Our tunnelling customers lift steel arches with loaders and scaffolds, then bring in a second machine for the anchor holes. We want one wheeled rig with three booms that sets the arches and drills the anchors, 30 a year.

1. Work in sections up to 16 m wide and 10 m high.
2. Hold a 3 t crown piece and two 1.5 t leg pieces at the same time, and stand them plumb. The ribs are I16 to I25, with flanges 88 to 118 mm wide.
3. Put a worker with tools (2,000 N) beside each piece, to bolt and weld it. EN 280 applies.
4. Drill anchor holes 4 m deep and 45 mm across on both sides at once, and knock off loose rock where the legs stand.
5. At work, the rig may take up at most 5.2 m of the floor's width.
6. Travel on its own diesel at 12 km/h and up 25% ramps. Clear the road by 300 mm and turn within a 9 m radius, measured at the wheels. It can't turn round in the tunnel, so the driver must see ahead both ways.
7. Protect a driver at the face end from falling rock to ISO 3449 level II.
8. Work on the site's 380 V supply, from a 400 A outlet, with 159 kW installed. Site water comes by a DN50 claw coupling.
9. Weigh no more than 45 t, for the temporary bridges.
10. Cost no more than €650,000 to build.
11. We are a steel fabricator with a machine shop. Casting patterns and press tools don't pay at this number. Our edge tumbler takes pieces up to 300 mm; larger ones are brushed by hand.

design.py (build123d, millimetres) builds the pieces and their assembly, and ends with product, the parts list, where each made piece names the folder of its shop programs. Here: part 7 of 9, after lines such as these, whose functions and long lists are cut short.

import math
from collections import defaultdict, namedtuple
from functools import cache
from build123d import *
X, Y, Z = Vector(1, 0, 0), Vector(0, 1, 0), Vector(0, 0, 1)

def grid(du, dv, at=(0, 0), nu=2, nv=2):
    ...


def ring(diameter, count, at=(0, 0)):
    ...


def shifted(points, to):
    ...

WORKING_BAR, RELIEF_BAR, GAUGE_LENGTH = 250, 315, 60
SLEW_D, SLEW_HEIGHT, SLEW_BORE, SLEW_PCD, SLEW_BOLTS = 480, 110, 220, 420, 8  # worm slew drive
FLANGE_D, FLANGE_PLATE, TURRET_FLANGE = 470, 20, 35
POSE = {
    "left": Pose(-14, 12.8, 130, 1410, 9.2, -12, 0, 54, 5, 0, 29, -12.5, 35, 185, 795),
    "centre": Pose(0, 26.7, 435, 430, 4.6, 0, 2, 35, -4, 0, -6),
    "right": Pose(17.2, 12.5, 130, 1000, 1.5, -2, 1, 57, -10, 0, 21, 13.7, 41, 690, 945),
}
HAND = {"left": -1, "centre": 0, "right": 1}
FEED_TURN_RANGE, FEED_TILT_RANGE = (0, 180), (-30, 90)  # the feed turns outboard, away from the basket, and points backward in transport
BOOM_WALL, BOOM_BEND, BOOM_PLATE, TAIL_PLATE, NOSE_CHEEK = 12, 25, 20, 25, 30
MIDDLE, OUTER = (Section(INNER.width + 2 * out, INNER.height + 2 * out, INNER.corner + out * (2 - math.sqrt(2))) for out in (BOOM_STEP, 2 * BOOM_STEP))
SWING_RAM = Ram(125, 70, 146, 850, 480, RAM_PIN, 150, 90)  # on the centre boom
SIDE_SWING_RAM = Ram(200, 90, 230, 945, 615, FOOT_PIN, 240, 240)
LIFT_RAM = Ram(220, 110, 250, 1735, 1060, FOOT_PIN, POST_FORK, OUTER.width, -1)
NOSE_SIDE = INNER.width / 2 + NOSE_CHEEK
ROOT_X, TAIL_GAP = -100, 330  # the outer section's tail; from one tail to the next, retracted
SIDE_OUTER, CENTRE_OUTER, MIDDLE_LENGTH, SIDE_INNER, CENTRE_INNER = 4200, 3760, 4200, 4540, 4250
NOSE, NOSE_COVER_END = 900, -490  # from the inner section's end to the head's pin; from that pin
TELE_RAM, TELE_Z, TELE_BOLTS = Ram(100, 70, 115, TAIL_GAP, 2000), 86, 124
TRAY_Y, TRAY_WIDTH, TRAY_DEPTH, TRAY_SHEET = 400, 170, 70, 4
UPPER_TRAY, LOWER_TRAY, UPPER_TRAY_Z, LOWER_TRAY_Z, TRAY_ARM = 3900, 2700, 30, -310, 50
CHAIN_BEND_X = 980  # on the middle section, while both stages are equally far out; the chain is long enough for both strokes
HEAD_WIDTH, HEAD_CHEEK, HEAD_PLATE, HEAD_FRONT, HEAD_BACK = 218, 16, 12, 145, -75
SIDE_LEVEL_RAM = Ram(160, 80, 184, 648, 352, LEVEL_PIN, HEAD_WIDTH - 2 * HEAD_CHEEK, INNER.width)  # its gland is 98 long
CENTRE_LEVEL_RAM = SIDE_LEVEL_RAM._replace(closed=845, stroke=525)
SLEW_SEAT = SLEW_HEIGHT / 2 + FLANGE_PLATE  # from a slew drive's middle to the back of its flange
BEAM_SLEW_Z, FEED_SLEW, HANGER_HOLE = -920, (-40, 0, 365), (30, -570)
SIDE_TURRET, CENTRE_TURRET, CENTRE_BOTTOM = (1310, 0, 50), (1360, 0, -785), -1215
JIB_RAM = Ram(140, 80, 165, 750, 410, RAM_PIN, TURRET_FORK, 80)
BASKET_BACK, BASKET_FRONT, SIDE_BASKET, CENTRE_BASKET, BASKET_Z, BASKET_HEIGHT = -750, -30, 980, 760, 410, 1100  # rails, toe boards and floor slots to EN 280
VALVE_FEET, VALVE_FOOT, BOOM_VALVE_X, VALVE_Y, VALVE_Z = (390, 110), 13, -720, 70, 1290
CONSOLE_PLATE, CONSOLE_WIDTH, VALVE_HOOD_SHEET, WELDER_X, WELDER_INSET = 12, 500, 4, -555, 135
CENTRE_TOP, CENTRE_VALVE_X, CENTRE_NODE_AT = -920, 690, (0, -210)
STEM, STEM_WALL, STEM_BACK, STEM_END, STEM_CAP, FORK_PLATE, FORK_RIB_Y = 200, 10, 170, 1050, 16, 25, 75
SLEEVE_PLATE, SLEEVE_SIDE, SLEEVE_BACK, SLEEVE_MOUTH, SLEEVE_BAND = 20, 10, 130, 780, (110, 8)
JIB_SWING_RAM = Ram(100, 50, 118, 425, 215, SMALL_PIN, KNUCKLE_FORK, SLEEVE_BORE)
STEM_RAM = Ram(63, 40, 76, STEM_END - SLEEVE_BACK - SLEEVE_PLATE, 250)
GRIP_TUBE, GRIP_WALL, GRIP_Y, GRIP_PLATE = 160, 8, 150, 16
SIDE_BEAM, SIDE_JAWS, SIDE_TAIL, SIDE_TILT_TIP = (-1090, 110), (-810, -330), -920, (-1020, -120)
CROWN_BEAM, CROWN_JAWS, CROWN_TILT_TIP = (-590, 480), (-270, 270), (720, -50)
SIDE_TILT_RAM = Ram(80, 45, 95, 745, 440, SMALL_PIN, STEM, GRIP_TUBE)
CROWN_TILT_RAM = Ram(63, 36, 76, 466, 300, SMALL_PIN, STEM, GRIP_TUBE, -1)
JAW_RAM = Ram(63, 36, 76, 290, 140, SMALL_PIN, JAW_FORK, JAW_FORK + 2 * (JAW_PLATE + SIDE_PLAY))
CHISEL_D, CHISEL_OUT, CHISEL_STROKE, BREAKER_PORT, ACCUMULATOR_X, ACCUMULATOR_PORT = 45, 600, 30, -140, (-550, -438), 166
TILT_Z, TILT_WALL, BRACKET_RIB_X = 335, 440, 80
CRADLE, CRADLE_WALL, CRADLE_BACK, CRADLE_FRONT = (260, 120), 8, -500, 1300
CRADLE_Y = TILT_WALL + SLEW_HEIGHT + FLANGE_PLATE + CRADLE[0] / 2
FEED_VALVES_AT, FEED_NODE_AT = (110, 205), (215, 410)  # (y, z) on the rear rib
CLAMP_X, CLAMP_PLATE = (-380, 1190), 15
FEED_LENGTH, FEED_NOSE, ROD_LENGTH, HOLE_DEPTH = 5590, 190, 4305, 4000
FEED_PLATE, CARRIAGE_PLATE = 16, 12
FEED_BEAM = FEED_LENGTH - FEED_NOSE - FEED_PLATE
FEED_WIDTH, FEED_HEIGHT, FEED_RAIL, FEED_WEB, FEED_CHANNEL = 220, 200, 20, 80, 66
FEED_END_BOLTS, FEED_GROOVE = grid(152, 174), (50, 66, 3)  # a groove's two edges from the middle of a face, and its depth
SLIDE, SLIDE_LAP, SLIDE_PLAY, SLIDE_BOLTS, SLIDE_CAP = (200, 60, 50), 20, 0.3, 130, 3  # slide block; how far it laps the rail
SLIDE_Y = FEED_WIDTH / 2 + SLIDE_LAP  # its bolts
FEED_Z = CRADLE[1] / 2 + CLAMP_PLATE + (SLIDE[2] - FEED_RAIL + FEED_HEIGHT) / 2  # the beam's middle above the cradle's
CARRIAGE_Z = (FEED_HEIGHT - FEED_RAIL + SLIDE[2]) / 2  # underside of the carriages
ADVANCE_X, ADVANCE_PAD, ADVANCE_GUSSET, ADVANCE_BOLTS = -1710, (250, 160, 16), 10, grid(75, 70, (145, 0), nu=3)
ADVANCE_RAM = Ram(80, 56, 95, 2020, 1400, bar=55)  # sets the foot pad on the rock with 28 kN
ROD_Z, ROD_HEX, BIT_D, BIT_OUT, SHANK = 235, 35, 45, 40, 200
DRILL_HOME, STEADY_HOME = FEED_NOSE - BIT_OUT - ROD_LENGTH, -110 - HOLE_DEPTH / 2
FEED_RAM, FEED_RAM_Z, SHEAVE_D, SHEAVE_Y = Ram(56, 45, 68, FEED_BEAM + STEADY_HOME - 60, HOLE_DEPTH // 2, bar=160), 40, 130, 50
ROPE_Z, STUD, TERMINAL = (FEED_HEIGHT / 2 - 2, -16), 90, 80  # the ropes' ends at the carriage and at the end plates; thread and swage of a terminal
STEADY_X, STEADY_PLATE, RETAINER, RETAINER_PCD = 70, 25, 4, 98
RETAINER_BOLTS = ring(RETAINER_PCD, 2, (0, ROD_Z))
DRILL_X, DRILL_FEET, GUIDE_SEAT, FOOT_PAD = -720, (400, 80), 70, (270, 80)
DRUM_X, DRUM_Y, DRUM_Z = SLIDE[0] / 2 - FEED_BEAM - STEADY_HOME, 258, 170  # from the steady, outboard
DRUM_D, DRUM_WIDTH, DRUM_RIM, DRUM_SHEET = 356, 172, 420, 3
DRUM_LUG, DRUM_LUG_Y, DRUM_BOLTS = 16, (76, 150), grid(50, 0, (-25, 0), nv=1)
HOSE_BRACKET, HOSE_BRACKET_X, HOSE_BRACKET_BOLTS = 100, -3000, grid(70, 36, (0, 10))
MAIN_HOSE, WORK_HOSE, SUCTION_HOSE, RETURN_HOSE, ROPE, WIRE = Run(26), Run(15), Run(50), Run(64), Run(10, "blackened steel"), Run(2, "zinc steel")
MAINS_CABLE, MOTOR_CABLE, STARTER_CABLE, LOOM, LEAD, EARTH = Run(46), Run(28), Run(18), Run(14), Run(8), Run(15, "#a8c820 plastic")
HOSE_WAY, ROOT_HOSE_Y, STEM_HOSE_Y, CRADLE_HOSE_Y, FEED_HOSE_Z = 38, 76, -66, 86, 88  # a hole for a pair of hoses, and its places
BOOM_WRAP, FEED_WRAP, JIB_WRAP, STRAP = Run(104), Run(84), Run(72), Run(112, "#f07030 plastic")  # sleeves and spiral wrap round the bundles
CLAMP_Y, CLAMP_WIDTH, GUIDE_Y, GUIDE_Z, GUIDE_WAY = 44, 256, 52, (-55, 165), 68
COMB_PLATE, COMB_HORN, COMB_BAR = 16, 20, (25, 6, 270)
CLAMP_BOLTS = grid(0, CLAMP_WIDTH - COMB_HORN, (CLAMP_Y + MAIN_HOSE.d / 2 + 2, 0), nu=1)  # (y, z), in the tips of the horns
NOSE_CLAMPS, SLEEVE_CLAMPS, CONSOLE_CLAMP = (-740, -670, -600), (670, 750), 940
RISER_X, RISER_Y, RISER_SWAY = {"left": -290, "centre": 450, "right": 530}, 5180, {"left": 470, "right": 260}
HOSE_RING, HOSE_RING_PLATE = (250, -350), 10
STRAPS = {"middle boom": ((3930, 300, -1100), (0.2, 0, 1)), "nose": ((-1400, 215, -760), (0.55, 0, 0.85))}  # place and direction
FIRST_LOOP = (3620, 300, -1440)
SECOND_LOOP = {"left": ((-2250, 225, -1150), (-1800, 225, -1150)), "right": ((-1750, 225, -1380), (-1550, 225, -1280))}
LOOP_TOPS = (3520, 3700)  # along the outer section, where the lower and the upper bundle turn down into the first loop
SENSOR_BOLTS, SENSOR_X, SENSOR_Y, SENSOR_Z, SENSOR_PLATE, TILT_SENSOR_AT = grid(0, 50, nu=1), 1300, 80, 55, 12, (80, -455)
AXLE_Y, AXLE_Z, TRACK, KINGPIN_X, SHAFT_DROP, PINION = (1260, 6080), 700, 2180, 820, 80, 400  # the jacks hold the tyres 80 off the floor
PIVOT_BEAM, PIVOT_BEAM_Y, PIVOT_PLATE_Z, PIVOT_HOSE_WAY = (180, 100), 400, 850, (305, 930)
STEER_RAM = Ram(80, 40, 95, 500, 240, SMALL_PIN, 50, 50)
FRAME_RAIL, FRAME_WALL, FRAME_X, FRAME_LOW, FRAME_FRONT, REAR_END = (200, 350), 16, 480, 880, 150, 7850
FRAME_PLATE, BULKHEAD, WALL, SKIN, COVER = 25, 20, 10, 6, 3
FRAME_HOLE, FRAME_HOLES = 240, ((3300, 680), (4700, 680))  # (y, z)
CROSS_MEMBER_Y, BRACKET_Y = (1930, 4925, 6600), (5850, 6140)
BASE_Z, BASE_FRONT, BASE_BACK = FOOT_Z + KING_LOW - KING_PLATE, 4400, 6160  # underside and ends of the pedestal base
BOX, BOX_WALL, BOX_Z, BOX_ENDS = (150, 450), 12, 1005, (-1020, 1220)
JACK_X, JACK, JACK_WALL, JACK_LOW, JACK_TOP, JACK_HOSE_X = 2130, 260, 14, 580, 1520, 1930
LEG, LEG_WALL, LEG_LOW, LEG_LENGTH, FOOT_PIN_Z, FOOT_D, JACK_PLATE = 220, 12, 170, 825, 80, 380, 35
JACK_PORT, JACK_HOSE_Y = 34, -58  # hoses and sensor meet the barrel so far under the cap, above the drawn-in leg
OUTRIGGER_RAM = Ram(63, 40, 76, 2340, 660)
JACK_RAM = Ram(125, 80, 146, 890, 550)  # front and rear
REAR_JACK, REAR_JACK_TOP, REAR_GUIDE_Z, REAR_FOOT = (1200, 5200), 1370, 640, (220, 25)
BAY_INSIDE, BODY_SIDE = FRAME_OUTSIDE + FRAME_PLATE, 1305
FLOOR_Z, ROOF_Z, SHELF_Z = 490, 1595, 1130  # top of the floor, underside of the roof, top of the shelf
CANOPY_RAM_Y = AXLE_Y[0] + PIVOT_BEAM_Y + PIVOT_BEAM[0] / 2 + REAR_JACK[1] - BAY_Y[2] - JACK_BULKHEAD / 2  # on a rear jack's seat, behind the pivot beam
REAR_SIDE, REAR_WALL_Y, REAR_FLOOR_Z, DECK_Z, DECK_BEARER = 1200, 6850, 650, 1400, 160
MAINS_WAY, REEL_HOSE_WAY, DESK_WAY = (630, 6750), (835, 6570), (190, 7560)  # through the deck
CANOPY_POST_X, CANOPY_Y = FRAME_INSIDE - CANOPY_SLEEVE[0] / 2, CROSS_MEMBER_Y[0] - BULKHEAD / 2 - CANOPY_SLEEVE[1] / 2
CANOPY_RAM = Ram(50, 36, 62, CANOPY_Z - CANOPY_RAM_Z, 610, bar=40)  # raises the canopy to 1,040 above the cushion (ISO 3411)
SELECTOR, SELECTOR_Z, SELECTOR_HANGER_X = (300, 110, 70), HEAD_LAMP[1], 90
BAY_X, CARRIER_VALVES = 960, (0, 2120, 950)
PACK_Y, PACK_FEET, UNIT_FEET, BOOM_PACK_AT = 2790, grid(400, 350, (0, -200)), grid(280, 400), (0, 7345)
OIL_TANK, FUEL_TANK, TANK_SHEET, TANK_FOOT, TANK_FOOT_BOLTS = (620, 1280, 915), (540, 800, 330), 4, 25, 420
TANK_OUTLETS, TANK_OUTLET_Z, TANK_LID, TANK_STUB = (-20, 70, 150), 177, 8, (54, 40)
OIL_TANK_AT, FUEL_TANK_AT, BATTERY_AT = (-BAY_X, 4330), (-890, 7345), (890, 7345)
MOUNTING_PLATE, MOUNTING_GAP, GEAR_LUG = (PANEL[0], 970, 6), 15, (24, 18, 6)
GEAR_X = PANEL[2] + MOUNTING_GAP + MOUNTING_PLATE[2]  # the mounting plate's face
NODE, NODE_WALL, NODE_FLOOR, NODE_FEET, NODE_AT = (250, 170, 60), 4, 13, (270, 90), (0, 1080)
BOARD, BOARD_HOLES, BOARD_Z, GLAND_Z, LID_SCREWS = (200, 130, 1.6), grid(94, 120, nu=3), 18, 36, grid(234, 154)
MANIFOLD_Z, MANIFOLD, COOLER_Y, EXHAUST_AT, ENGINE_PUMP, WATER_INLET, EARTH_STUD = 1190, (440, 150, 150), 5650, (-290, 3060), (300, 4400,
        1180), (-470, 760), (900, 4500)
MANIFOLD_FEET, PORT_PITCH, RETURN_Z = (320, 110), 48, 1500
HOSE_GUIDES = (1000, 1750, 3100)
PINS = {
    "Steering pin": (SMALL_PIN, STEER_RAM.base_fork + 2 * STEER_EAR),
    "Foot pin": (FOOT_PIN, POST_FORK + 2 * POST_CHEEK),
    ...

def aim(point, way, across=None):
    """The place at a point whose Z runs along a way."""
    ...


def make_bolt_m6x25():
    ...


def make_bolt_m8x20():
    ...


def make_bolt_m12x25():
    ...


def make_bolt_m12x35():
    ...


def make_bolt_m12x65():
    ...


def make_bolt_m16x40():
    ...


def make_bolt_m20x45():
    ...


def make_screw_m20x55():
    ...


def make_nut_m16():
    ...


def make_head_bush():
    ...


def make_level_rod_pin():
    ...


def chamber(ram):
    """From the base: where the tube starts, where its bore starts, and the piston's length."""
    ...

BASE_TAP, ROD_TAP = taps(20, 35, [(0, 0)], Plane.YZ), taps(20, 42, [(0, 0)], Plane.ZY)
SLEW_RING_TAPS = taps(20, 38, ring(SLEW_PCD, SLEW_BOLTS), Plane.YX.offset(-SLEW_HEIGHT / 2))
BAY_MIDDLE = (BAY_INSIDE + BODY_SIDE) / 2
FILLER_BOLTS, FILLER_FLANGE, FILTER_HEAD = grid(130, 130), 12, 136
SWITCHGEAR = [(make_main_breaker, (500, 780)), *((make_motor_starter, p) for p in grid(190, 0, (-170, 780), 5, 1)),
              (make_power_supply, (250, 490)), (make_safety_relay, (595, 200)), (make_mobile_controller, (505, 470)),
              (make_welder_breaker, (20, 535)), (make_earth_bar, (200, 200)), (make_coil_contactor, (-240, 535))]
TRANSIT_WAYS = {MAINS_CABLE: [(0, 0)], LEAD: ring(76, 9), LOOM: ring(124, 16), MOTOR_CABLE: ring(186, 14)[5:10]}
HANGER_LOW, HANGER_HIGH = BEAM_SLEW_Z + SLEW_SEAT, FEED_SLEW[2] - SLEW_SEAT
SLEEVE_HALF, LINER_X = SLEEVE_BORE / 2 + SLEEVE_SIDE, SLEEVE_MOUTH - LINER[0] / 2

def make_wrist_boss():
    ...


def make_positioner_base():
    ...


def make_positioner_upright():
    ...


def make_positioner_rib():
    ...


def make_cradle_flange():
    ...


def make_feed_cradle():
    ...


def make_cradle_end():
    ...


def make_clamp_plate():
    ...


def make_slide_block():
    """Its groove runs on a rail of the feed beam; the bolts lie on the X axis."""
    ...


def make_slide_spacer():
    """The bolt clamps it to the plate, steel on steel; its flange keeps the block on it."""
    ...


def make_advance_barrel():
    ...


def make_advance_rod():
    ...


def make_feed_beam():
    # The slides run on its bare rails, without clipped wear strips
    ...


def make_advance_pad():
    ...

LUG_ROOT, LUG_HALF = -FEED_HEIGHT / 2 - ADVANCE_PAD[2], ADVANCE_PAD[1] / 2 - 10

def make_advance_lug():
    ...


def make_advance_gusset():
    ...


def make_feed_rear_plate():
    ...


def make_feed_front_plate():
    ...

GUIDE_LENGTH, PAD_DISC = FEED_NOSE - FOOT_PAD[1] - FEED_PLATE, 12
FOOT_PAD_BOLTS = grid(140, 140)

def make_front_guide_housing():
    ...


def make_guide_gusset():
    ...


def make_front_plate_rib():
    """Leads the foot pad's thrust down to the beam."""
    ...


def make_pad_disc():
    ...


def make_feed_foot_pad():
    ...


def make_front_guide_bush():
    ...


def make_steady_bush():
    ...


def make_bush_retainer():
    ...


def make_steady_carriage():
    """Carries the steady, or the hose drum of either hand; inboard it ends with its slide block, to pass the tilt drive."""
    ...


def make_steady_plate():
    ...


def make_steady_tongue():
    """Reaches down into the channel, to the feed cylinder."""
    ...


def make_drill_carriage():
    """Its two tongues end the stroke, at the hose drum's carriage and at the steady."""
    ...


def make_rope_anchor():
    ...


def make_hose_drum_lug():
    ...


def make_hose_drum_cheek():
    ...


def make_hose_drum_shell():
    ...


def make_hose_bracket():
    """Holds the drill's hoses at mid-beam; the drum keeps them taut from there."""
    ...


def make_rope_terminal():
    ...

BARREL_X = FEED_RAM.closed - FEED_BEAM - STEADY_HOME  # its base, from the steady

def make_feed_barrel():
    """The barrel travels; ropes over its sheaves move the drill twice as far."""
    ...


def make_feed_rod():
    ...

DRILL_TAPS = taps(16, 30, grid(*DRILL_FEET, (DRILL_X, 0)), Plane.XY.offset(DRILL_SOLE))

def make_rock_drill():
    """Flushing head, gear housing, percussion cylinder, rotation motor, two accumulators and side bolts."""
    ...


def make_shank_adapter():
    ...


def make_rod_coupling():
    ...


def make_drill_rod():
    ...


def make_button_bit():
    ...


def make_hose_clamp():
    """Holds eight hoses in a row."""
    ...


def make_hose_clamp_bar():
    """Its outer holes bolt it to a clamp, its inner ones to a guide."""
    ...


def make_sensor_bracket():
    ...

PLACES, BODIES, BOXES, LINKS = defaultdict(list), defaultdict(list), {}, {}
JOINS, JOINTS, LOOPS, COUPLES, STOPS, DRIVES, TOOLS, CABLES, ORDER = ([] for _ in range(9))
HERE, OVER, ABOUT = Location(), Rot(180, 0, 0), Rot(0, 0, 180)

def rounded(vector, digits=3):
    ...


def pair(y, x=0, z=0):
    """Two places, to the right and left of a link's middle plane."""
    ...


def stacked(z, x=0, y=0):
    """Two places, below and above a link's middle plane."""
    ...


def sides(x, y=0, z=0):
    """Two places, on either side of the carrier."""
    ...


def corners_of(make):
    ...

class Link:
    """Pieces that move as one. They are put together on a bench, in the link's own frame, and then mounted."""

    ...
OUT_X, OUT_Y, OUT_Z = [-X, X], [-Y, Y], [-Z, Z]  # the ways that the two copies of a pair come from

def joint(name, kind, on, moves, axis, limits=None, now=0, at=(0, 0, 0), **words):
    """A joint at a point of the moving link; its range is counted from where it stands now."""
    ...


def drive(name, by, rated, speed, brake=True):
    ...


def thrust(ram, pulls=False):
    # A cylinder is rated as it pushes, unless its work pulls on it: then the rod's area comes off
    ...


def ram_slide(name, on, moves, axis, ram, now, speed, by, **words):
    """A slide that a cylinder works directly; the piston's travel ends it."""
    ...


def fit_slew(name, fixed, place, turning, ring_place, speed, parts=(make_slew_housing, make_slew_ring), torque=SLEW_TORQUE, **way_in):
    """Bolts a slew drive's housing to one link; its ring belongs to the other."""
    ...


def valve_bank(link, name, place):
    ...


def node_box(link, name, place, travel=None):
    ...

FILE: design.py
# ---------------------------------------------------------------- layout: feeds


def slide_blocks(link, x, z, way):
    """Two blocks face each other across the beam; each comes from its own side, and its bolts from the given way."""
    for turn, out in ((HERE, Y), (ABOUT, -Y)):
        seat, away = Pos(x, 0, z) * turn * Pos(0, SLIDE_Y, 0), Z * 500
        shoe = Link(f"{link.name} shoe {len(PLACES['Slide block']) + 1}", link.frame, link.body)
        body = shoe.put(make_slide_block, seat)
        shoe.put(make_slide_spacer, [seat * p * aim((0, 0, 0), way) for p in sides(SLIDE_BOLTS / 2)], way, body, "press")
        shoe.mount(link, out, 80, away)
        heads = [seat.position + X * (s * SLIDE_BOLTS / 2) + way * (SLIDE[2] / 2 + SLIDE_CAP) for s in (-1, 1)]
        link.bolts(make_bolt_m12x65, heads, way, further=(out * 80, away))


def rope_end(link, name, centre, way):
    """A terminal through a plate, its rope leaving along the way; the two nuts set the tension and lock it."""
    end = Link(name, link.frame * aim(centre, way), link.body)
    end.put(make_rope_terminal)
    end.put(make_nut_m16, Pos(0, 0, FEED_PLATE / 2), -Z)
    end.mount(link, Z, STUD)
    end.put(make_nut_m16, OVER * Pos(0, 0, FEED_PLATE / 2), -Z)

def positioner_on(hanger, name):
    pose, hand = POSE[name], HAND[name]
    turn, out = HERE if hand > 0 else ABOUT, Y * hand
    bracket = LINKS[name + " positioner"]
    cradle = Link(name + " cradle", bracket.frame * Pos(0, hand * CRADLE_Y, TILT_Z) * Rot(0, -pose.feed_tilt, 0))
    plates = bracket.put(make_positioner_base, turn * Pos(0, 0, SLEW_SEAT - FLANGE_PLATE / 2))
    plates += bracket.put(make_positioner_upright, turn * Pos(0, TILT_WALL - FLANGE_PLATE / 2, 0), Z, plates)
    bracket.put(make_positioner_rib, [turn * p for p in sides(BRACKET_RIB_X)], Z, plates)
    bracket.mount(hanger, Z, 300)
    bracket.bolt_into(make_bolt_m20x45, HERE, SLEW_RING_TAPS, FLANGE_PLATE)

    ring_place = aim(out * (-CRADLE[0] / 2 - SLEW_SEAT), out) * Rot(0, 0, 180 / SLEW_BOLTS)
    tube = cradle.put(make_feed_cradle, aim((CRADLE_BACK, 0, 0), X))
    cradle.put(make_cradle_flange, ring_place * Pos(0, 0, SLEW_SEAT - FLANGE_PLATE / 2), -out, tube)
    cradle.put(make_cradle_end, Pos(CRADLE_BACK - FEED_PLATE / 2, 0, 0), -X, tube)
    cradle.put(make_clamp_plate, [Pos(x, 0, (CRADLE[1] + CLAMP_PLATE) / 2) for x in CLAMP_X], Z, tube)
    fit_slew(name + " feed tilt", bracket, aim(out * (TILT_WALL + SLEW_HEIGHT / 2) + Z * TILT_Z, out, Z), cradle, ring_place, 8, singly=True)
    cradle.mount(hanger, out, 300)
    cradle.bolt_into(make_screw_m20x55, ring_place, SLEW_RING_TAPS, FLANGE_PLATE)
    for x in CLAMP_X:
        slide_blocks(cradle, x, FEED_Z - (FEED_HEIGHT - FEED_RAIL) / 2, Z)
    valves, node = (aim((-BRACKET_RIB_X - FLANGE_PLATE / 2, hand * y, z), -X, out) for y, z in (FEED_VALVES_AT, FEED_NODE_AT))
    valve_bank(bracket, name + " feed valves", valves)
    node_box(bracket, name + " feed node", node)
    joint(name + " feed tilt", "hinge", bracket, cradle, -Y, FEED_TILT_RANGE, pose.feed_tilt)
    return cradle


def hose_drum_carriage(feed, steady, name, turn):
    """Slides onto the beam from the rear, and is bolted to the feed cylinder's barrel."""
    carriage = Link(name + " drum carriage", steady.frame * Pos(DRUM_X, 0, 0), steady.body)
    plate = carriage.put(make_steady_carriage, turn * Pos(0, 0, CARRIAGE_Z + CARRIAGE_PLATE / 2))
    carriage.put(make_hose_drum_lug, [turn * Pos(0, y, 0) for y in DRUM_LUG_Y], Z, plate)
    slide_blocks(carriage, 0, (FEED_HEIGHT - FEED_RAIL) / 2, -Z)
    out = Y * HAND[name]
    carriage.mount(feed, -X, POSE[name].drill / 2 + DRUM_RIM, out * 600)
    carriage.bolts(make_bolt_m12x25, [(*p, CARRIAGE_Z + CARRIAGE_PLATE) for p in DRUM_BOLTS], Z)

    spool = Link(name + " hose drum", carriage.frame * aim(out * DRUM_Y + Z * DRUM_Z, out))
    shell = spool.put(make_hose_drum_shell, Pos(0, 0, -DRUM_WIDTH / 2))
    cheeks = spool.put(make_hose_drum_cheek, stacked((DRUM_WIDTH + DRUM_SHEET) / 2), OUT_Z, shell)
    hub = spool.put(make_wrist_boss, HERE, Z, cheeks)
    spool.bushes(make_head_bush, hub, (0, 0, 0), Z, STEM)
    spool.mount(feed, Z, 100)
    carriage.pin(make_level_rod_pin, out * (DRUM_LUG_Y[0] + (PINS["Level rod pin"][1] - DRUM_LUG) / 2) + Z * DRUM_Z, out)
    joint(name + " hose drum turn", "hinge", steady, spool, Z)
    return plate


def hose_bracket(feed, name, turn):
    bracket, out = Link(name + " hose bracket", feed.frame * Pos(HOSE_BRACKET_X, 0, 0), feed.body), Y * HAND[name]
    angle = bracket.put(make_hose_bracket, turn)
    clamp = Pos(out * DRUM_Y - Z * CLAMP_Y) * Rot(90, 0, 0)
    bracket.put(make_hose_clamp, clamp, Z, angle)
    close_clamps(bracket, [clamp])
    bracket.mount(feed, out, 200)
    bracket.bolts(make_bolt_m8x20, [Vector(x, 0, z) + out * (FEED_WEB + SKIN) for x, z in HOSE_BRACKET_BOLTS], out)


def feed_on(cradle, name):
    pose = POSE[name]
    feed = Link(name + " feed", cradle.frame * Pos(CRADLE_BACK + ADVANCE_RAM.closed + pose.advance - ADVANCE_X, 0, FEED_Z))
    steady = Link(name + " steady", feed.frame * Pos(STEADY_HOME + pose.drill / 2, 0, 0))
    drill = Link(name + " drill", feed.frame * Pos(DRILL_HOME + pose.drill, 0, 0))
    string = Link(name + " drill string", drill.frame * Pos(0, 0, ROD_Z))
    base, lug, rail_z = Pos(CRADLE_BACK, 0, 0), Pos(ADVANCE_X, 0, -FEED_Z), (FEED_HEIGHT - FEED_RAIL) / 2
    by = [cradle.copy(make_advance_barrel, base), feed.copy(make_advance_rod, lug)]
    cradle.step(by, X, ADVANCE_RAM.closed)
    cradle.bolt_into(make_bolt_m20x45, base, BASE_TAP, FEED_PLATE)
    ram_slide(name + " feed advance", cradle, feed, X, ADVANCE_RAM, pose.advance, 100, by)

    pad = feed.put(make_advance_pad, Pos(ADVANCE_X, 0, LUG_ROOT + ADVANCE_PAD[2] / 2))
    pad += feed.put(make_advance_lug, Pos(ADVANCE_X + FLANGE_PLATE / 2, 0, 0), -Z, pad)
    feed.put(make_advance_gusset, pair(LUG_HALF - ADVANCE_GUSSET / 2, ADVANCE_X), -Z, pad)
    feed.put(make_feed_beam, aim((0, 0, 0), X))
    feed.bolts(make_bolt_m12x35, [(ADVANCE_X + x, y, LUG_ROOT) for x, y in ADVANCE_BOLTS], -Z)
    head, tail = Pos(BARREL_X, 0, FEED_RAM_Z) * ABOUT, Pos(-FEED_BEAM, 0, FEED_RAM_Z) * ABOUT
    ram = [steady.copy(make_feed_barrel, head), feed.copy(make_feed_rod, tail)]
    feed.step(ram, Z, 200)
    outboard = HERE if HAND[name] > 0 else ABOUT
    hose_bracket(feed, name, outboard)
    rear = hose_drum_carriage(feed, steady, name, outboard)

    carriage = drill.put(make_drill_carriage, Pos(DRILL_X, 0, CARRIAGE_Z + CARRIAGE_PLATE / 2))
    drill.put(make_rope_anchor, Pos(DRILL_X, 0, 0), -Z, carriage)
    for s, rope in ((-1, "return"), (1, "pull")):
        rope_end(drill, f"{name} {rope} rope live end", (DRILL_X, s * SHEAVE_Y, ROPE_Z[0]), X * s)
    motor = [drill.copy(make_rock_drill, Pos(0, 0, ROD_Z)), string.copy(make_shank_adapter, HERE)]
    drill.step(motor, Z, 200)
    drill.bolt_into(make_bolt_m16x40, Pos(0, 0, ROD_Z), DRILL_TAPS, CARRIAGE_PLATE)
    drill.mount(feed, Z, 400)  # between the two sheaves; its blocks are then closed round the rails
    for s in (-1, 1):
        slide_blocks(drill, DRILL_X + s * SLIDE[0], rail_z, -Z)

    feed.mount(cradle, X, FEED_BEAM)
    feed.bolt_into(make_bolt_m20x45, lug, ROD_TAP, FLANGE_PLATE)
    back = Link(name + " feed end", feed.frame * Pos(-FEED_BEAM - FEED_PLATE / 2, 0, 0), feed.body)
    back.put(make_feed_rear_plate)
    rope_end(back, name + " pull rope dead end", (0, SHEAVE_Y, ROPE_Z[1]), X)
    back.mount(feed, -X, STUD + TERMINAL, Y * (HAND[name] * 600))
    feed.bolts(make_bolt_m12x35, [(-FEED_BEAM - FEED_PLATE, *p) for p in FEED_END_BOLTS], -X)
    feed.bolt_into(make_bolt_m20x45, tail, ROD_TAP, FEED_PLATE)
    string.steps = feed.steps
    string.put(make_rod_coupling, HERE, X)
    string.put(make_drill_rod, HERE, X, travel=200)

    plate = steady.put(make_steady_carriage, outboard * Pos(0, 0, CARRIAGE_Z + CARRIAGE_PLATE / 2))
    steady.put(make_steady_tongue, Pos(head.position.X + FLANGE_PLATE / 2, 0, 0), -Z, plate)
    eye = steady.put(make_steady_plate, Pos(STEADY_X, 0, 0), Z, plate)
    steady.put(make_steady_bush, aim((STEADY_X - STEADY_PLATE / 2, 0, ROD_Z), X), X, eye, "press")
    for way, angle in zip(OUT_X, (90, 0)):
        seat = Pos(STEADY_X + way.X * (STEADY_PLATE + RETAINER) / 2, 0, ROD_Z) * Rot(angle, 0, 0) * Pos(0, 0, -ROD_Z)
        steady.put(make_bush_retainer, seat, way)
        steady.bolts(make_bolt_m8x20, [(seat * Pos(way.X * RETAINER / 2, *p)).position for p in RETAINER_BOLTS], way)
    slide_blocks(steady, 0, rail_z, -Z)
    steady.mount(feed, X, HOLE_DEPTH)
    steady.bolt_into(make_bolt_m20x45, head, BASE_TAP, FLANGE_PLATE)
    STOPS.extend({"joint": name + " drill feed", "at": end - pose.drill, "between": carriage + other} for end, other in ((0, rear), (HOLE_DEPTH, plate)))

    guide = Link(name + " front guide", feed.frame, feed.body)
    axis = Pos(FEED_PLATE, 0, ROD_Z)
    plate = guide.put(make_feed_front_plate, Pos(FEED_PLATE / 2, 0, 0))
    housing = guide.put(make_front_guide_housing, aim(axis.position, X), X, plate)
    ribs = guide.put(make_guide_gusset, [axis * Rot(a, 0, 0) for a in range(0, 360, 90)], X, plate)
    ribs += guide.put(make_front_plate_rib, pair(22, FEED_PLATE), X, plate)
    guide.put(make_pad_disc, axis * Pos(GUIDE_LENGTH - PAD_DISC / 2, 0, 0), X, housing + ribs)
    guide.put(make_front_guide_bush, aim(axis.position, X), X, housing, "press")
    guide.put(make_feed_foot_pad, axis * Pos(GUIDE_LENGTH, 0, 0), X)
    for y, z in FOOT_PAD_BOLTS:
        guide.bolts(make_bolt_m12x35, [(FEED_PLATE + GUIDE_LENGTH - PAD_DISC, y, ROD_Z + z)], -X, further=(Y * 2 * y,))
    rope_end(guide, name + " return rope dead end", (FEED_PLATE / 2, -SHEAVE_Y, ROPE_Z[1]), -X)
    guide.mount(feed, X, pose.drill + 300)
    feed.bolts(make_bolt_m12x35, [(FEED_PLATE, *p) for p in FEED_END_BOLTS], X)
    string.put(make_button_bit, Pos(ROD_LENGTH, 0, 0), X)

    joint(name + " drill feed", "slide", feed, drill, X, (0, HOLE_DEPTH), pose.drill)
    joint(name + " steady travel", "slide", feed, steady, X, (0, FEED_RAM.stroke), pose.drill / 2)
    COUPLES.append({"follows": name + " steady travel", "drive": name + " drill feed", "ratio": 0.5, "cable": True})
    drive(name + " drill feed", ram[::-1], thrust(FEED_RAM) / 2, 300)
    joint(name + " drill rotation", "hinge", drill, string, X, at=(-SHANK - 75, 0, 0))
    drive(name + " drill rotation", motor, 800, 1800, brake=False)


# ---------------------------------------------------------------- layout: hoses and cables


def close_clamps(link, places, bolts=CLAMP_BOLTS):
    """Bolts the bar onto each of the welded combs at these places."""
    for place in places:
        link.put(make_hose_clamp_bar, place * Pos(0, bolts[0][0], (bolts[0][1] + bolts[1][1]) / 2), place.y_axis.direction)
        link.bolts(make_bolt_m8x20, [(place * Pos(0, y + COMB_BAR[1], z)).position for y, z in bolts], place.y_axis.direction)


def sensor_on(link, name, make, wall, side, x, z, to):
    """A bracket on the wall at one side of a link, with the sensor ahead of it."""
    link.put(make_sensor_bracket, Pos(x, side * wall, z) * (HERE if side > 0 else OVER), Y * side, to)
    place = aim((x + SENSOR_PLATE / 2, side * (wall + SENSOR_Y), z), X)
    Link(name, link.frame * place, link.body)
    if make:
        link.unit(make, place, X, make_bolt_m6x25, SENSOR_PLATE, 60)


def on(name, *points):
    """Points of a route on a link; three more numbers give the step from one line of a row to the next."""
    link = LINKS[name]
    return [(link.body, link.at(p[:3]), link.at(p[3:]) - link.frame.position if p[3:] else None) for p in points]


def tangents(points):
    chords = [(b - a) / (b - a).length ** 2 for a, b in zip(points, points[1:])]
    return [(a + b).normalized() for a, b in zip(chords[:1] + chords, chords + chords[-1:])]


def line(run, *legs, start=None, stop=None):
    """Lays one line along a route, or a sleeve along a part of it."""
    bodies, points, _ = zip(*(point for leg in legs for point in leg))
    CABLES.append({**run._asdict(), "through": [[body, rounded(p, 1), rounded(w)] for body, p, w in zip(bodies, points, tangents(points))][start:stop]})


def strands(run, count, *legs):
    """The routes of lines that lie side by side, in a round bundle or in a row."""
    route = [point for leg in legs for point in leg]
    ways = tangents([point for _, point, _ in route])
    across = [aim((0, 0, 0), ways[0]).x_axis.direction]
    for way in ways[1:]:
        across.append((across[-1] - way * across[-1].dot(way)).normalized())
    outer = count - (count > 6)
    spots = [(0, 0)] * (count > 6) + ring(run.d / math.sin(math.pi / outer), outer)
    return [[(body, p + (a * u + w.cross(a) * v if row is None else row * (k - (count - 1) / 2)), None) for (body, p, row), w, a in zip(route, ways, across)]
            for k, (u, v) in enumerate(spots)]


def hoses(*legs, run=WORK_HOSE):
    """Flow and return."""
    for strand in strands(run, 2, *legs):
        line(run, strand)


def sensed(from_bank, from_node, *legs):
    """Hoses to a position-sensing cylinder, and the lead of its sensor."""
    hoses(from_bank, *legs)
    line(LEAD, from_node, *legs)


def beside(route, step):
    return [(body, point + step, row) for body, point, row in route]


def gauge(name):
    return on(name, (0, 0, GAUGE_LENGTH + 35), (0, 0, GAUGE_LENGTH))


def mirrored(name):
    """Routes are given for the left boom, y inboard and z up; this puts them on any of the three."""
    def leg(link, *points):
        on_jib = link in ("jib sleeve", "jib stem", "gripper")
        signs = (1, -1 if name == "right" or on_jib and HAND[name] else 1, -1 if on_jib and name == "left" else 1) * 2
        return on(f"{name} {link}", *(tuple(s * v for s, v in zip(signs, p)) for p in points))
    return leg


def port(ram, way, x=None):
    """The last two points of a pair of hoses that meet a cylinder's barrel from one side."""
    return [(*(X * (x or chamber(ram)[1] + 50) + way * (ram.tube / 2 + out)), 30, 0, 0) for out in (45, 0)]


def motor_port(name):
    return on(name + " motor", *((SLEW_D / 2 + 98 + out, -280, 0, 0, 30, 0) for out in (60, 0)))


def slew_lines(name, from_bank, from_node, *legs):
    """Hoses to a slew drive's motor, and a lead to the encoder at the worm's other end."""
    worm = SLEW_D / 2 + 50
    hoses(from_bank, *legs, motor_port(name))
    line(LEAD, from_node, *legs, on(name + " motor", (worm + 90, -220, 0), (worm + 58, -100, 0), (worm + 58, 200, 0), (worm + 25, 255, 0), (worm, 220, 0)))


def section(bank, number):
    """The first two points of the pair of hoses on one section of a valve bank."""
    return on(bank, *((42 * number - 189, 0, z, 0, 70, 0) for z in (105, 165)))


def gland(node, side):
    """From a plug on the board out through one of the node's glands: coils on side 1, supply and bus on side -1."""
    plug = [(66, 52, BOARD_Z + BOARD[2] + 8), (75, 35, 46)] if side > 0 else [(-84, 0, BOARD_Z + BOARD[2] + 8)]
    return on(node, *plug, *((side * x, 0, GLAND_Z) for x in (112, NODE[0] / 2, NODE[0] / 2 + 35)))


def sensor_socket(bank):
    """The bus comes to a bank in its coil loom, and goes on from here to the sensors near it."""
    return on(bank, (105, 115, 55), (105, 190, 70))


def valve_node(name, *between):
    """The loom from a node to the sixteen coils of its bank."""
    line(LOOM, gland(name + " node", 1), *between, on(name + " valves", (147, -100, 130), (147, -100, 73)))


def from_manifold(name, k):
    """From one of a boom's nine ports in the manifold's top toward its slot in the pedestal base."""
    (x, y), top = grid(PORT_PITCH, PORT_PITCH, (3 * PORT_PITCH * HAND[name], RISER_Y), 3, 3)[k], MANIFOLD_Z + MANIFOLD[2]
    return inside((x, y, top), (x, y, top + 50), ((x + RISER_X[name]) / 2, y, top + 90 + abs(x - RISER_X[name]) / 6))


def to_riser(name):
    """Cables pass behind the manifold on their way up to a boom."""
    return inside((RISER_X[name] * 0.6, 5050, 800), (RISER_X[name] * 0.6, RISER_Y + 115, 1130), (RISER_X[name] * 0.6, RISER_Y + 115, 1300))


def head_supplies(name):
    """From the switch cabinet toward a boom: the loom with 24 V and bus, the welder's cable, and the lead of the basket's stop button."""
    k = HAND[name] + 1
    return (terminal(COILS, 1, 30 * k) + through_frame(LOOM, k) + to_riser(name),
            terminal(WELDER_BREAKER, -1, 50 * k - 50) + through_frame(LOOM, k + 3) + to_riser(name),
            terminal(RELAY, -1, 8 * k - 16) + through_frame(LEAD, k) + to_riser(name))


def pedestal_lines(name):
    leg, bank, stand = mirrored(name), name + " valves", name + " pedestal"
    riser = inside(*((RISER_X[name], RISER_Y - 65, z) for z in (BASE_Z - 60, BASE_Z + 100, 2330)))
    for k, strand in enumerate(strands(MAIN_HOSE, 2, riser, on(bank, (300, 0, 110), (230, 0, 60), (172, 0, 60)))):
        line(MAIN_HOSE, from_manifold(name, 6 + k), strand)
    swing_ram, over_cap, along = (SIDE_SWING_RAM, HAND[name] * 240, 480) if HAND[name] else (SWING_RAM, 160, 230)
    hoses(section(bank, 1), on(stand, (-880, over_cap, 20)), on(name + " swing barrel", *port(swing_ram, Y, along)))
    hoses(section(bank, 8), leg("pedestal", (-400, -130, 0)), leg("post", (100, -300, -150), (600, -300, -310)), leg("lift barrel", *port(LIFT_RAM, Y, 330)))
    for number, s in ((6, -1), (7, 1)):
        through = [(ROOT_X + x, s * ROOT_HOSE_Y, -TELE_Z) for x in (-110, -TAIL_PLATE, 5)]
        hoses(section(bank, number), on(stand, (-450, 30 * s, 80)), on(name + " outer boom", *through, (ROOT_X + 50, s * TELE_RAM.rod / 2, -TELE_Z)))
    # The second stage's oil comes through the tubes in the first stage's rod, and from the ports on its barrel
    jumper = ((TELE_RAM.tube / 2, -TELE_Z), (100, 30 - TELE_Z), (100, TELE_Z - 40), (TELE_RAM.rod / 2, TELE_Z))
    hoses(on(name + " middle boom", *((90, y, z, 40, 0, 0) for y, z in jumper)))
    sensors = sensor_socket(bank)
    for k in (1, 2):
        line(LEAD, sensors, on(stand, (-400, -180, 0)), on(name + " post", (100, -270, -150), (620, -270, -330)), on(name + " lift barrel", (230, 170, -20)),
                gauge(f"{name} lift pressure {k}"))
    line(LEAD, sensors, leg("pedestal", (-400, 0, 60)), leg("outer boom", (0, -250, 190), (700, -215, 130)),
            on(name + " length sensor", (0, 110, -60), (0, 80, 15), (0, 40, 15)))
    line(LEAD, sensors, on(stand, (-720, 170, 30), (-830, over_cap, 40)), on(name + " swing barrel", *port(swing_ram, Y, along + 100)))
    line(WIRE, on(name + " length sensor", (0, 0, 160)), on(name + " wire anchor", (0, 0, -SENSOR_PLATE)))


def rising(name):
    return inside((RISER_X[name], RISER_Y, BASE_Z - 60), (RISER_X[name], RISER_Y, BASE_Z + 100), (RISER_X[name], RISER_Y, BASE_Z + 400))


def bank_inlet(bank, end, k):
    return on(bank, *((end * x, 28 * (k % 2) - 14, 46 + 28 * (k // 2)) for x in (235, 172)))


def welder_inlet(name):
    return on(name + " welder", (220, 0, 250), (150, 0, 250))


def gangway_switch(name):
    return on(name + " gangway switch", (0, -110, -50), (0, -75, 12), (0, -35, 12))


def from_lift(name):
    """The two levelling hoses leave the lift cylinder on its inboard side, and rise toward the boom's foot."""
    leg = mirrored(name)
    return leg("lift barrel", *port(LIFT_RAM, -Y, 330)[::-1]) + leg("post", (620, 290, -420))


def centre_boom_lines(name):
    leg, lower, upper, row = mirrored(name), LOWER_TRAY_Z + 20, UPPER_TRAY_Z + 20, (0, 26, 0)
    tray_end, inlet, radius = CENTRE_INNER + NOSE - 60 - UPPER_TRAY, gland(name + " head node", -1)[::-1], (upper - lower) / 2
    bend = [(CHAIN_BEND_X - radius * math.sin(k * math.pi / 4), TRAY_Y, lower + radius - radius * math.cos(k * math.pi / 4), *row) for k in range(5)]
    *oil, loom, mains = strands(MAIN_HOSE, 6, rising(name), leg("pedestal", (-480, 470, -250)),
            leg("outer boom", (300, 330, -200), *((x, 295, -100) for x in (900, 1100, 3200, 3450)), (3580, 350, -190),
                    (3470, TRAY_Y, lower + 12, *row), (3350, TRAY_Y, lower, *row), (3300, TRAY_Y, lower, *row)),
            leg("middle boom", (CHAIN_BEND_X + 60, TRAY_Y, lower, *row), *bend, (CHAIN_BEND_X + 60, TRAY_Y, upper, *row)),
            leg("inner boom", *((tray_end + x, TRAY_Y, upper, *row) for x in (-60, 60, UPPER_TRAY - 300, UPPER_TRAY - 200))),
            leg("nose", (-30, 380, 170), (60, 270, 230), (130, 200, 60)), leg("head", (260, 170, -450)))
    for k, strand in enumerate(oil):
        line(MAIN_HOSE, from_manifold(name, k + 2), strand, bank_inlet(name + " head valves", -1, k))
    hoses(from_lift(name), beside(oil[2][4:-4], LINKS[name + " outer boom"].way(Z) * 20), leg("nose", (-60, 380, 130), (10, 290, 60), (-60, 230, -250)),
            leg("levelling barrel", *port(CENTRE_LEVEL_RAM, -Y, 500)))
    control, power, stop = head_supplies(name)
    to_basket = leg("head", (800, 230, -640)) + leg("turret", (-100, 300, 330), (40, 270, 480), (-10, 250, 640))
    line(LOOM, control, loom, leg("head", (330, 0, -650)), inlet)
    line(LOOM, power, mains, to_basket, leg("turret", (-160, 245, 680)), welder_inlet(name))
    line(LEAD, stop, beside(loom, X * 13), to_basket, leg("turret", (-110, 160, 900)), on(name + " stop", (0, 80, 25), (0, 36, 25)))
    line(LEAD, inlet[::-1], leg("head", (470, -60, -700)), to_basket, leg("turret", (-110, 60, 860)), gangway_switch(name))
    line(LEAD, on(name + " tilt sensor", (0, 0, 34), (0, 0, 70)), leg("head", (HEAD_FRONT, 0, -480), (330, -40, -650)), inlet)


def side_boom_lines(name):
    """Two bundles: oil, loom and welder's cable for the head; oil, water and air for the feed."""
    leg, side, trunks = mirrored(name), OUTER.width / 2 + GUIDE_Y, []
    (low, low_way), (high, high_way) = ((Vector(at), Vector(way).normalized() * 40) for at, way in STRAPS.values())
    ring_at = (MIDDLE_LENGTH + HOSE_RING_PLATE / 2, *HOSE_RING)
    loops = (leg("middle boom", (3370, 300, -1250), FIRST_LOOP, (3850, 300, -1320), *(tuple(low + low_way * k) for k in (-1, 0, 1)), (4010, 270, -560),
            (4090, 252, -385), ring_at, (4340, 250, -375))
             + leg("nose", *SECOND_LOOP[name], *(tuple(high + high_way * k) for k in (-1, 0, 1)), (-1080, 225, -330)))
    for z, shift, top in zip(GUIDE_Z, (-52, 52), LOOP_TOPS):
        guides = [(x, side, z) for x in HOSE_GUIDES] + [((a + b) / 2, side + 15, z - 25) for a, b in zip(HOSE_GUIDES, HOSE_GUIDES[1:])]
        before = rising(name) + leg("pedestal", (-150, RISER_SWAY[name], z - 120)) + leg("outer boom", (100, 300, z - 130), *sorted(guides),
                (top, 250, z + 40), (top + 110, 290, z - 110), (3300 + z, 300, -700))
        trunks.append(before + loops + leg("nose", *((x, NOSE_SIDE + CLAMP_Y, shift, 0, 0, 26) for x in NOSE_CLAMPS)))
        for sleeve, start, stop in ((BOOM_WRAP, 3, len(loops)), (STRAP, 3, 6), (STRAP, 12, 15)):
            line(sleeve, trunks[-1], start=len(before) + start, stop=len(before) + stop)

    hoses(from_lift(name), trunks[0][4:], leg("nose", (-490, 190, -110), (-400, 185, -330)), leg("levelling barrel", *port(SIDE_LEVEL_RAM, -Y, 290)))

    # Down the hanger, through both slew drives and the beam between them, and up to the basket.
    outside = leg("nose", (-350, 210, -40)) + leg("hanger", (60, 230, -70), (250, 220, -300), (130, 210, -520), (HANGER_HOLE[0], 100, HANGER_HOLE[1]))
    within = (leg("hanger", (10, 10, -680), (0, 0, HANGER_LOW))
              + leg("head beam", (0, 0, -SLEW_SEAT), (110, 0, -195), (250, 0, -215), (SIDE_TURRET[0] - 260, 0, -215), (SIDE_TURRET[0] - 120, 0, -190),
                      (SIDE_TURRET[0], 0, -40))
              + leg("turret", (0, 5, 80), (-20, 115, 165), (-170, 135, 235), (-230, 230, 250), (-100, 290, 300), (40, 260, 450)))
    *oil, loom, mains = strands(MAIN_HOSE, 4, trunks[0], outside, within)
    for k, strand in enumerate(oil):
        line(MAIN_HOSE, from_manifold(name, k), strand, leg("turret", (60 + 26 * k, 190, 700), (80 + 26 * k, 170, 1150)),
                bank_inlet(name + " head valves", -HAND[name], k))
    control, power, stop = head_supplies(name)
    node, nose = name + " head node", len(trunks[0])
    inlet = leg("turret", (20, 120, 700), (-150, 0, 760)) + gland(node, -1)[::-1]
    climb = leg("nose", (-430, 270, 90)) + leg("hanger", (-480, 400, 400), (-420, 450, 760), (-240, 360, 830))  # slack for the feed's half turn
    to_feed = climb + leg("positioner", (-200, 120, 440)) + gland(name + " feed node", -1)[::-1]
    line(LOOM, control, loom[:nose], to_feed)
    line(LOOM, to_feed[:0:-1], leg("hanger", (-330, 310, 120)), loom[nose + 1:], inlet)
    line(LOOM, power, mains, leg("turret", (20, 120, 680), (-160, 100, 680)), welder_inlet(name))
    line(LEAD, stop, trunks[0], outside, within, inlet[:2], on(node, (-190, -130, 60)), on(name + " stop", (0, 80, 25), (0, 36, 25)))
    line(LEAD, gland(node, -1), on(node, (-150, 40, 110)), gangway_switch(name))
    line(LEAD, on(name + " tilt sensor", (0, 0, 34), (0, 0, 70)), within, inlet)

    *oil, water, air = strands(MAIN_HOSE, 4, trunks[1], climb)
    for k, strand in enumerate(oil):
        line(MAIN_HOSE, from_manifold(name, k + 2), strand, bank_inlet(name + " feed valves", -1, k))
    feed_lines(name, [from_manifold(name, k) + strand for k, strand in enumerate((water, air), 4)])

def head_lines(name):
    leg, bank, node = mirrored(name), name + " head valves", name + " head node"
    clamp_y = SLEEVE_HALF + CLAMP_Y
    if HAND[name]:
        def down(number):
            y = HAND[name] * (189 - 42 * number)
            return section(bank, number) + leg("turret", (125, y - VALVE_Y, VALVE_Z - 130),
                    (BASKET_FRONT + CONSOLE_PLATE + CLAMP_Y, 0.62 * y - VALVE_Y, CONSOLE_CLAMP, 14, 0, 0), (30, 0.55 * y - VALVE_Y, 800))
        arc = leg("turret", (80, 120, 630), (170, 290, 430), (480, 290, 150), (830, 250, 250)) + leg("jib sleeve", (300, 190, -330), (520, clamp_y, -70))
        under = leg("turret", (70, -200, 620), (20, -330, 380), (-200, -380, 170))
        bus = gland(node, -1) + on(node, (-205, 0, -CONSOLE_PLATE / 2), (-150, 0, -70))
        valve_node(name + " head", on(node, (205, 0, -CONSOLE_PLATE / 2)))
        slew_lines(name + " head slew", down(1)[:3], bus, down(1)[3:], under, leg("head beam", (800, -400, -20)))
        slew_lines(name + " turret slew", down(2)[:3], bus, down(2)[3:], arc[:1], leg("turret", (40, 330, 370), (-300, 380, 150)))
        to_stem, fork = arc[:1] + leg("knuckle", (60, 230, 150)), 3
    else:
        def down(number):
            return section(bank, number) + leg("head", (CENTRE_VALVE_X + 20 * number, 220, CENTRE_TOP + 230)) + leg("turret", (-260, 300, 280))
        arc = leg("turret", (0, 310, 330), (250, 320, 120), (520, 260, -30), (800, 190, 130)) + leg("jib sleeve", (420, 180, -330), (560, clamp_y, -110))
        under, bus = [], gland(node, -1) + leg("head", (520, -150, -720), (750, 100, -700))
        valve_node(name + " head", on(node, (200, 20, 50)))
        hoses(section(bank, 1), leg("head", (380, 0, -640), (HEAD_FRONT, 0, -640)), leg("levelling barrel", *port(CENTRE_LEVEL_RAM, Z, 400)))
        slew_lines(name + " turret slew", section(bank, 2), bus)
        to_stem, fork = arc[:2] + leg("turret", (560, 0, 130), (560, -200, 380)), 2

    def jib_lines(number, *legs):
        sensed(down(number)[:fork], bus, down(number)[fork:], *legs)
    jib_lines(3, under[:2], leg("turret", (-190, -230 if HAND[name] else 230, 240)), leg("jib lift barrel", *port(JIB_RAM, Y if HAND[name] else -Y, 400)))
    jib_lines(4, leg("turret", (110, -330, 640), (130, -560, 400), (260, -470, 330)) if HAND[name] else leg("turret", (60, 440, 330), (400, 480, 560)),
          on(name + " jib swing barrel", *port(JIB_SWING_RAM, -Z)))
    through = [(SLEEVE_BACK + x, STEM_HOSE_Y, 0, 0, 0, 16) for x in (-10, SLEEVE_PLATE + 10)]
    jib_lines(5, to_stem, on(name + " jib sleeve", (50, -130, 0, 0, 0, 16), *through, (SLEEVE_BACK + 110, -STEM_RAM.tube / 2, 0, 0, 0, 16)))

    # One section shuts both jaws.
    stations, jaws = SIDE_JAWS if HAND[name] else CROWN_JAWS, [f"{name} jaw {k} grip barrel" for k in (1, 2)]
    hoses(on(jaws[1], *port(JAW_RAM, -Y, 120)[::-1]), on(name + " gripper", (stations[1] - 100, 10, 130), (sum(stations) / 2, 20, 190),
            (stations[0] + 100, 10, 130)), on(jaws[0], *port(JAW_RAM, Y, 120)))
    ends = [leg("jib stem", (900, 200, 230), (1080, 60, 260)) + leg("gripper", (-150, -60, 220) if HAND[name] else (stations[1] + 90, -90, 240))
            + leg("gripper", (stations[1] + 120, 40 * abs(HAND[name]) - 20, 200)) + on(jaws[1], *port(JAW_RAM, Y, 110)),
            leg("jib stem", (860, 150, 220), (880, -100, 260)) + on(name + " gripper tilt barrel",
                    *port(SIDE_TILT_RAM if HAND[name] else CROWN_TILT_RAM, Y if name == "left" else -Y, 190))]
    if HAND[name]:
        ends.append(leg("jib stem", (960, 220, 250), (1180, 40, 300)) + leg("gripper", (-100, -GRIP_Y + 20, 220), (BREAKER_PORT, -GRIP_Y, 120),
                (BREAKER_PORT, -GRIP_Y, 65)))
    else:
        for x in ACCUMULATOR_X:  # from both chambers of a jaw cylinder to each safety block
            hoses(on(jaws[0], *port(JAW_RAM, -Y, 170)[::-1]), on(name + " gripper", *((x, y, z, 24, 0, 0) for y, z in
                    ((-140, -70), (-75, -ACCUMULATOR_PORT - 42), (0, -ACCUMULATOR_PORT - 42), (0, -ACCUMULATOR_PORT)))))
    for number, end in enumerate(ends, 6):
        z = 45 * (number - 7)
        route = arc + leg("jib sleeve", *((x, clamp_y, z, 0, 0, 18) for x in SLEEVE_CLAMPS), (SLEEVE_MOUTH + 20, clamp_y + 10, z + 30)) + end
        if end is ends[1]:
            jib_lines(number, route)
        else:
            hoses(down(number), route)
    line(JIB_WRAP, arc, leg("jib sleeve", (SLEEVE_CLAMPS[0], clamp_y, 0)), start=1, stop=-1)


def inside(*points):
    return on("carrier", *points)


BREAKER, SUPPLY, RELAY, CONTROLLER, WELDER_BREAKER, EARTH_BAR, COILS = 0, 6, 7, 8, 9, 10, 11  # in SWITCHGEAR; 1 to 5 are the starters


def terminal(unit, edge, across=0):
    """From the upper (1) or lower (-1) terminals of a unit on the switch panel, out to the front."""
    make, (u, v) = SWITCHGEAR[unit]
    half, depth = corners_of(make)[-1].position.Y - GEAR_LUG[1], corners_of(make)[-1].position.Z
    return on("switch panel", (0.6 * depth + GEAR_X, u + across, v + 0.85 * edge * half), (280, u + across, v + edge * half))


def through_frame(run, k=0):
    """Through a way of its own in the cabinet's transit, and through the frame's side."""
    y, z = shifted(TRANSIT_WAYS[run], FRAME_HOLES[1])[k]
    return inside(*((x, y, z) for x in (860, 740, 640, 540)))


def past_pivot(s):
    """Forward through the pivot plate, and out round the foot well."""
    x, z = PIVOT_HOSE_WAY
    return inside((s * x, 1100, z), (s * x, 1005, z), (s * (x + 35), 945, 890), (s * 420, 920, 850))


def to_manifold(s, k):
    """From the belly, up behind a cross member and into one end of the manifold."""
    y, z = grid(44, 60, (RISER_Y, MANIFOLD_Z + 85), 3)[k]
    return inside((s * 300, 4960, 770), (s * 320, 5050, 900), (s * 330, 5058, 1205), (s * 280, y, z), (s * MANIFOLD[0] / 2, y, z))


def pump_hoses():
    """Tank, pumps, manifold; and back through the cooler and the filter. Water and air join the oil at the manifold."""
    outlets = [on(f"tank outlet {k}", (0, 0, 0), (0, 0, 30)) for k in range(4)]
    line(SUCTION_HOSE, outlets[0], inside((TANK_OUTLETS[0] - BAY_X, PACK_Y + 680, FLOOR_Z + TANK_FOOT + TANK_OUTLET_Z)))
    line(SUCTION_HOSE, outlets[3], inside((-250, 4700, 780), (120, 4700, 900), (300, 4600, 1100), (310, 4470, 1155), (310, ENGINE_PUMP[1], 1155)))
    line(SUCTION_HOSE, outlets[1], inside((-800, 3505, 640), (-700, 3360, 610), (-590, 3300, 610), (0, 3300, 535), (590, 3300, 610),
            (BAY_X - 130, 3400, 670)))
    line(SUCTION_HOSE, outlets[2], inside((-750, 3450, 680), (-590, 3350, 660), (-470, 3520, 570), (-450, 4400, 560), (-220, 5150, 800),
            (-200, 5700, 1000), (-110, 6600, 1055), (-180, 6850, 950), (-100, 6950, 880)))
    front, back, top, cooler_z = RISER_Y - MANIFOLD[1] / 2, RISER_Y + MANIFOLD[1] / 2, MANIFOLD_Z + MANIFOLD[2], MANIFOLD_Z + 100
    belly = {s: inside((s * 440, 3460, 670), (s * 420, 4400, 660)) for s in (-1, 1)}
    for s in (-1, 1):
        line(MAIN_HOSE, inside((s * (BAY_X - 130), 3300, 720), (s * 590, 3300, 710)), belly[s], to_manifold(s, 0))
    line(MAIN_HOSE, inside((0, BOOM_PACK_AT[1] - 470, 900), (0, 6790, 915), (0, 6600, 1055), (0, 6400, 1075), (60, 5450, 1120),
            (60, back + 55, MANIFOLD_Z + 18), (60, back, MANIFOLD_Z + 25)))
    line(MAIN_HOSE, inside((300, ENGINE_PUMP[1], 1215), (290, 4480, 1225), (160, 4640, 1330), (150, 4760, 1330), (150, front - 50, 1290), (150, front, 1290)))
    # The DN50 return takes 360 l/min at 3 m/s.
    line(RETURN_HOSE, inside((130, back, cooler_z + 12), (130, 5400, cooler_z + 14), (150, COOLER_Y - 80, cooler_z)))
    line(RETURN_HOSE, inside((-150, COOLER_Y, cooler_z + 80), (-230, COOLER_Y, RETURN_Z - 30), (-400, COOLER_Y, RETURN_Z), (-680, COOLER_Y, RETURN_Z),
            (-880, 5570, RETURN_Z), (-BAY_X, 5370, RETURN_Z), (-BAY_X, 5200, RETURN_Z), (-BAY_X, OIL_TANK_AT[1] + FILTER_HEAD / 2, RETURN_Z)))

    def from_shelf(s, half, height):
        return inside((s * (BAY_MIDDLE - half), PACK_Y + 400, SHELF_Z + height), (s * 720, 3380, 1280), (s * 700, 3440, SHELF_Z),
                (s * 710, 3350, 850), (s * 590, 3260, 740)) + belly[s]

    x, z = WATER_INLET
    line(SUCTION_HOSE, inside((x, REAR_END - 60, z), (x, 7000, z), (-320, 6600, 835), (-290, 6360, 865), (-290, 5700, 860), (-380, 4960, 700),
            (-530, 4400, 690), (-520, 3500, 690), (-590, 3350, 720), (-690, 3370, 850), (-700, 3395, SHELF_Z), (-770, 3450, 1300), (-900, 3420, 1320),
            (-BAY_MIDDLE, PACK_Y + 560, 1320)))
    line(MAIN_HOSE, from_shelf(-1, 95, 190), inside((-330, 5000, 780), (-345, 5480, 1180), (-340, COOLER_Y - 20, cooler_z), (-280, COOLER_Y, cooler_z)))
    line(MAIN_HOSE, inside((280, COOLER_Y, cooler_z), (340, COOLER_Y - 30, cooler_z), (280, 5500, 1400), (10, 5350, top + 90), (-PORT_PITCH, back - 20, top + 80)),
            from_manifold("centre", 1)[:1])
    line(MAIN_HOSE, from_shelf(1, 135, 170), to_manifold(1, 1))
    hoses(to_manifold(1, 4)[::-1], inside((470, 4550, 570), (490, 4350, 550), (490, 4200, 550), (490, 2750, 550), (480, 2550, 580), (370, 2310, 800),
            (300, 2230, 990)), on("carrier valves", (235, 0, 60), (172, 0, 60)), run=MAIN_HOSE)
    # Pressure frees the axles' spring brakes.
    line(WORK_HOSE, to_manifold(-1, 1)[::-1], inside((-470, 4400, 680), (-480, 2600, 690), (-450, 1750, 690), (-380, 1540, 620)),
            on("front axle", (-330, 160, -40), (-330, 105, 0)))
    line(WORK_HOSE, inside((-60, back, MANIFOLD_Z + 25), (-60, back + 55, MANIFOLD_Z + 18), (-100, 5450, 1100), (-230, 5850, 860),
            (-230, AXLE_Y[1] - 105, AXLE_Z)))


def carrier_hoses():
    # Fuel, flow and return.
    hoses(inside((FUEL_TANK_AT[0] + 60, FUEL_TANK_AT[1], 1060), (FUEL_TANK_AT[0] + 100, FUEL_TANK_AT[1], 1060), (-720, 7200, 1070),
            (-680, 6920, 1040), (-650, 6900, 850), (-400, 6900, 800), (-60, 6600, 1020), (-80, 5000, 1055), (-290, 4600, 1050), (-300, 4450, 1050),
            (-300, 3700, 1050), (-290, 3580, 1050), (-230, 3500, 1050)))

    def from_bank(number, x):
        return section("carrier valves", number) + inside((x, 2010, 1110), (x, CROSS_MEMBER_Y[0], 1060))

    def aft(number, s):
        return section("carrier valves", number) + inside((s * 270, 2260, 1000), (s * 340, 2300, 820), (s * 480, 2450, 660), (s * 510, 2700, 630),
                (s * 510, 4250, 620), (s * 510, 4500, 620))

    hoses(from_bank(3, -70), inside((-70, CANOPY_Y + 10, 1020), (-CANOPY_RAM.tube / 2, CANOPY_RAM_Y, 1010)))
    sensors = sensor_socket("carrier valves")
    sensed(from_bank(6, 110)[:2], sensors + on("carrier valves", (105, 100, 200)), from_bank(6, 110)[2:], inside((240, 1700, 970)), past_pivot(1)[:2],
            inside((298, 975, 910)), on("front steering barrel", *port(STEER_RAM, Y, 140)))
    sensed(aft(4, -1)[:2], sensors, aft(4, -1)[2:], inside((-330, 5500, 830), (-290, 6080, 1000)), on("rear steering barrel", *port(STEER_RAM, Y, 140)))
    slew_lines("reel turn", aft(5, 1)[:2], sensors, aft(5, 1)[2:], inside((300, 5300, 830), (200, 5900, 1020), (260, 6200, 1180), (400, 6250, 1280),
            (640, 6300, 1290), (800, 6480, 1320), (*REEL_HOSE_WAY, DECK_Z - 20), (*REEL_HOSE_WAY, DECK_Z + 40)))
    for name, s in (("left", -1), ("right", 1)):
        box, end = name + " outrigger box", BOX_ENDS[0] - BULKHEAD
        # Each side's section goes to its selector valve, and from there to the slide or the jack.
        supply, slide, jack = (inside(*((-s * (SELECTOR[0] / 2 + x), -90, SELECTOR_Z + z, 0, 34, 0) for x in (0, 60))) for z in (-36, 0, 36))
        ahead = from_bank(4.5 - 2.5 * s, -s * 110) + inside((-s * 210, 1700, 970)) + past_pivot(-s) + inside((-s * 450, 800, 810), (-s * 480, 400, 780))
        hoses(ahead, inside((-s * 330, 0, 670)), supply[::-1])
        entry = inside(*((-s * x, -25, SELECTOR_Z + 10) for x in (500, 620, 830, 950))) + on(box, (end - 110, -BOX[0] / 2, BOX_Z - 200))
        to_slide = entry + on(box, *((x, -BOX[0] / 2, BOX_Z + z) for x, z in ((end, -105), (end + 90, -90), (end + 120, -OUTRIGGER_RAM.tube / 2))))
        to_leg = (entry + on(box, (end - 90, -BOX[0] / 2, BOX_Z + 50), (end, -BOX[0] / 2, BOX_Z + 105), (end + 100, -BOX[0] / 2, BOX_Z + 110))
                  + on(name + " outrigger", (1650, -BOX[0] / 2, BOX_Z + 110), (1870, -BOX[0] / 2, BOX_Z + 115), (JACK_HOSE_X, -BOX[0] / 2, BOX_Z + 190),
                          (JACK_HOSE_X, JACK_HOSE_Y, JACK_TOP - 130)))
        hoses(slide, to_slide)
        hoses(jack, to_leg, on(name + " outrigger", *((JACK_X - x, JACK_HOSE_Y, JACK_TOP - JACK_PORT) for x in (JACK / 2 + 10, LEG / 2, 45))))
        # The leads of the slide's position sensor and of the jack's pressure sensor follow their hoses.
        bus = sensors + on("carrier valves", (105, 100, 200)) + ahead[2:] + inside((-s * 420, 70, SELECTOR_Z + 20), (-s * 445, -5, SELECTOR_Z + 10))
        line(LEAD, bus, to_slide)
        line(LEAD, bus, to_leg, gauge(name + " front jack pressure 1"))
        to_jack = aft(4.5 + 3.5 * s, s) + inside((s * 500, 5100, 680), (s * BAY_INSIDE, REAR_JACK[1], 700), (s * 950, REAR_JACK[1], 1150))
        hoses(to_jack, inside((s * (REAR_JACK[0] - JACK_RAM.tube / 2), REAR_JACK[1], 1230)))
        line(LEAD, sensors, to_jack[2:], gauge(name + " jack pressure 1"))


def to_tail(x):
    return inside((330, 5050, 780), (200, 5600, 1010), (x, 6400, 1050), (x, 6600, 1050))


def to_nose(x):
    """Along the belly, over the pivot beam and the front axle."""
    return (inside((470, 4400, 670), (480, 2600, 690), (380, 2200, 730), (250, 1940, 810), (245, 1780, 900), (300, 1600, 915), (310, 1190, 925))
            + past_pivot(1) + inside((x, 820, 800)))
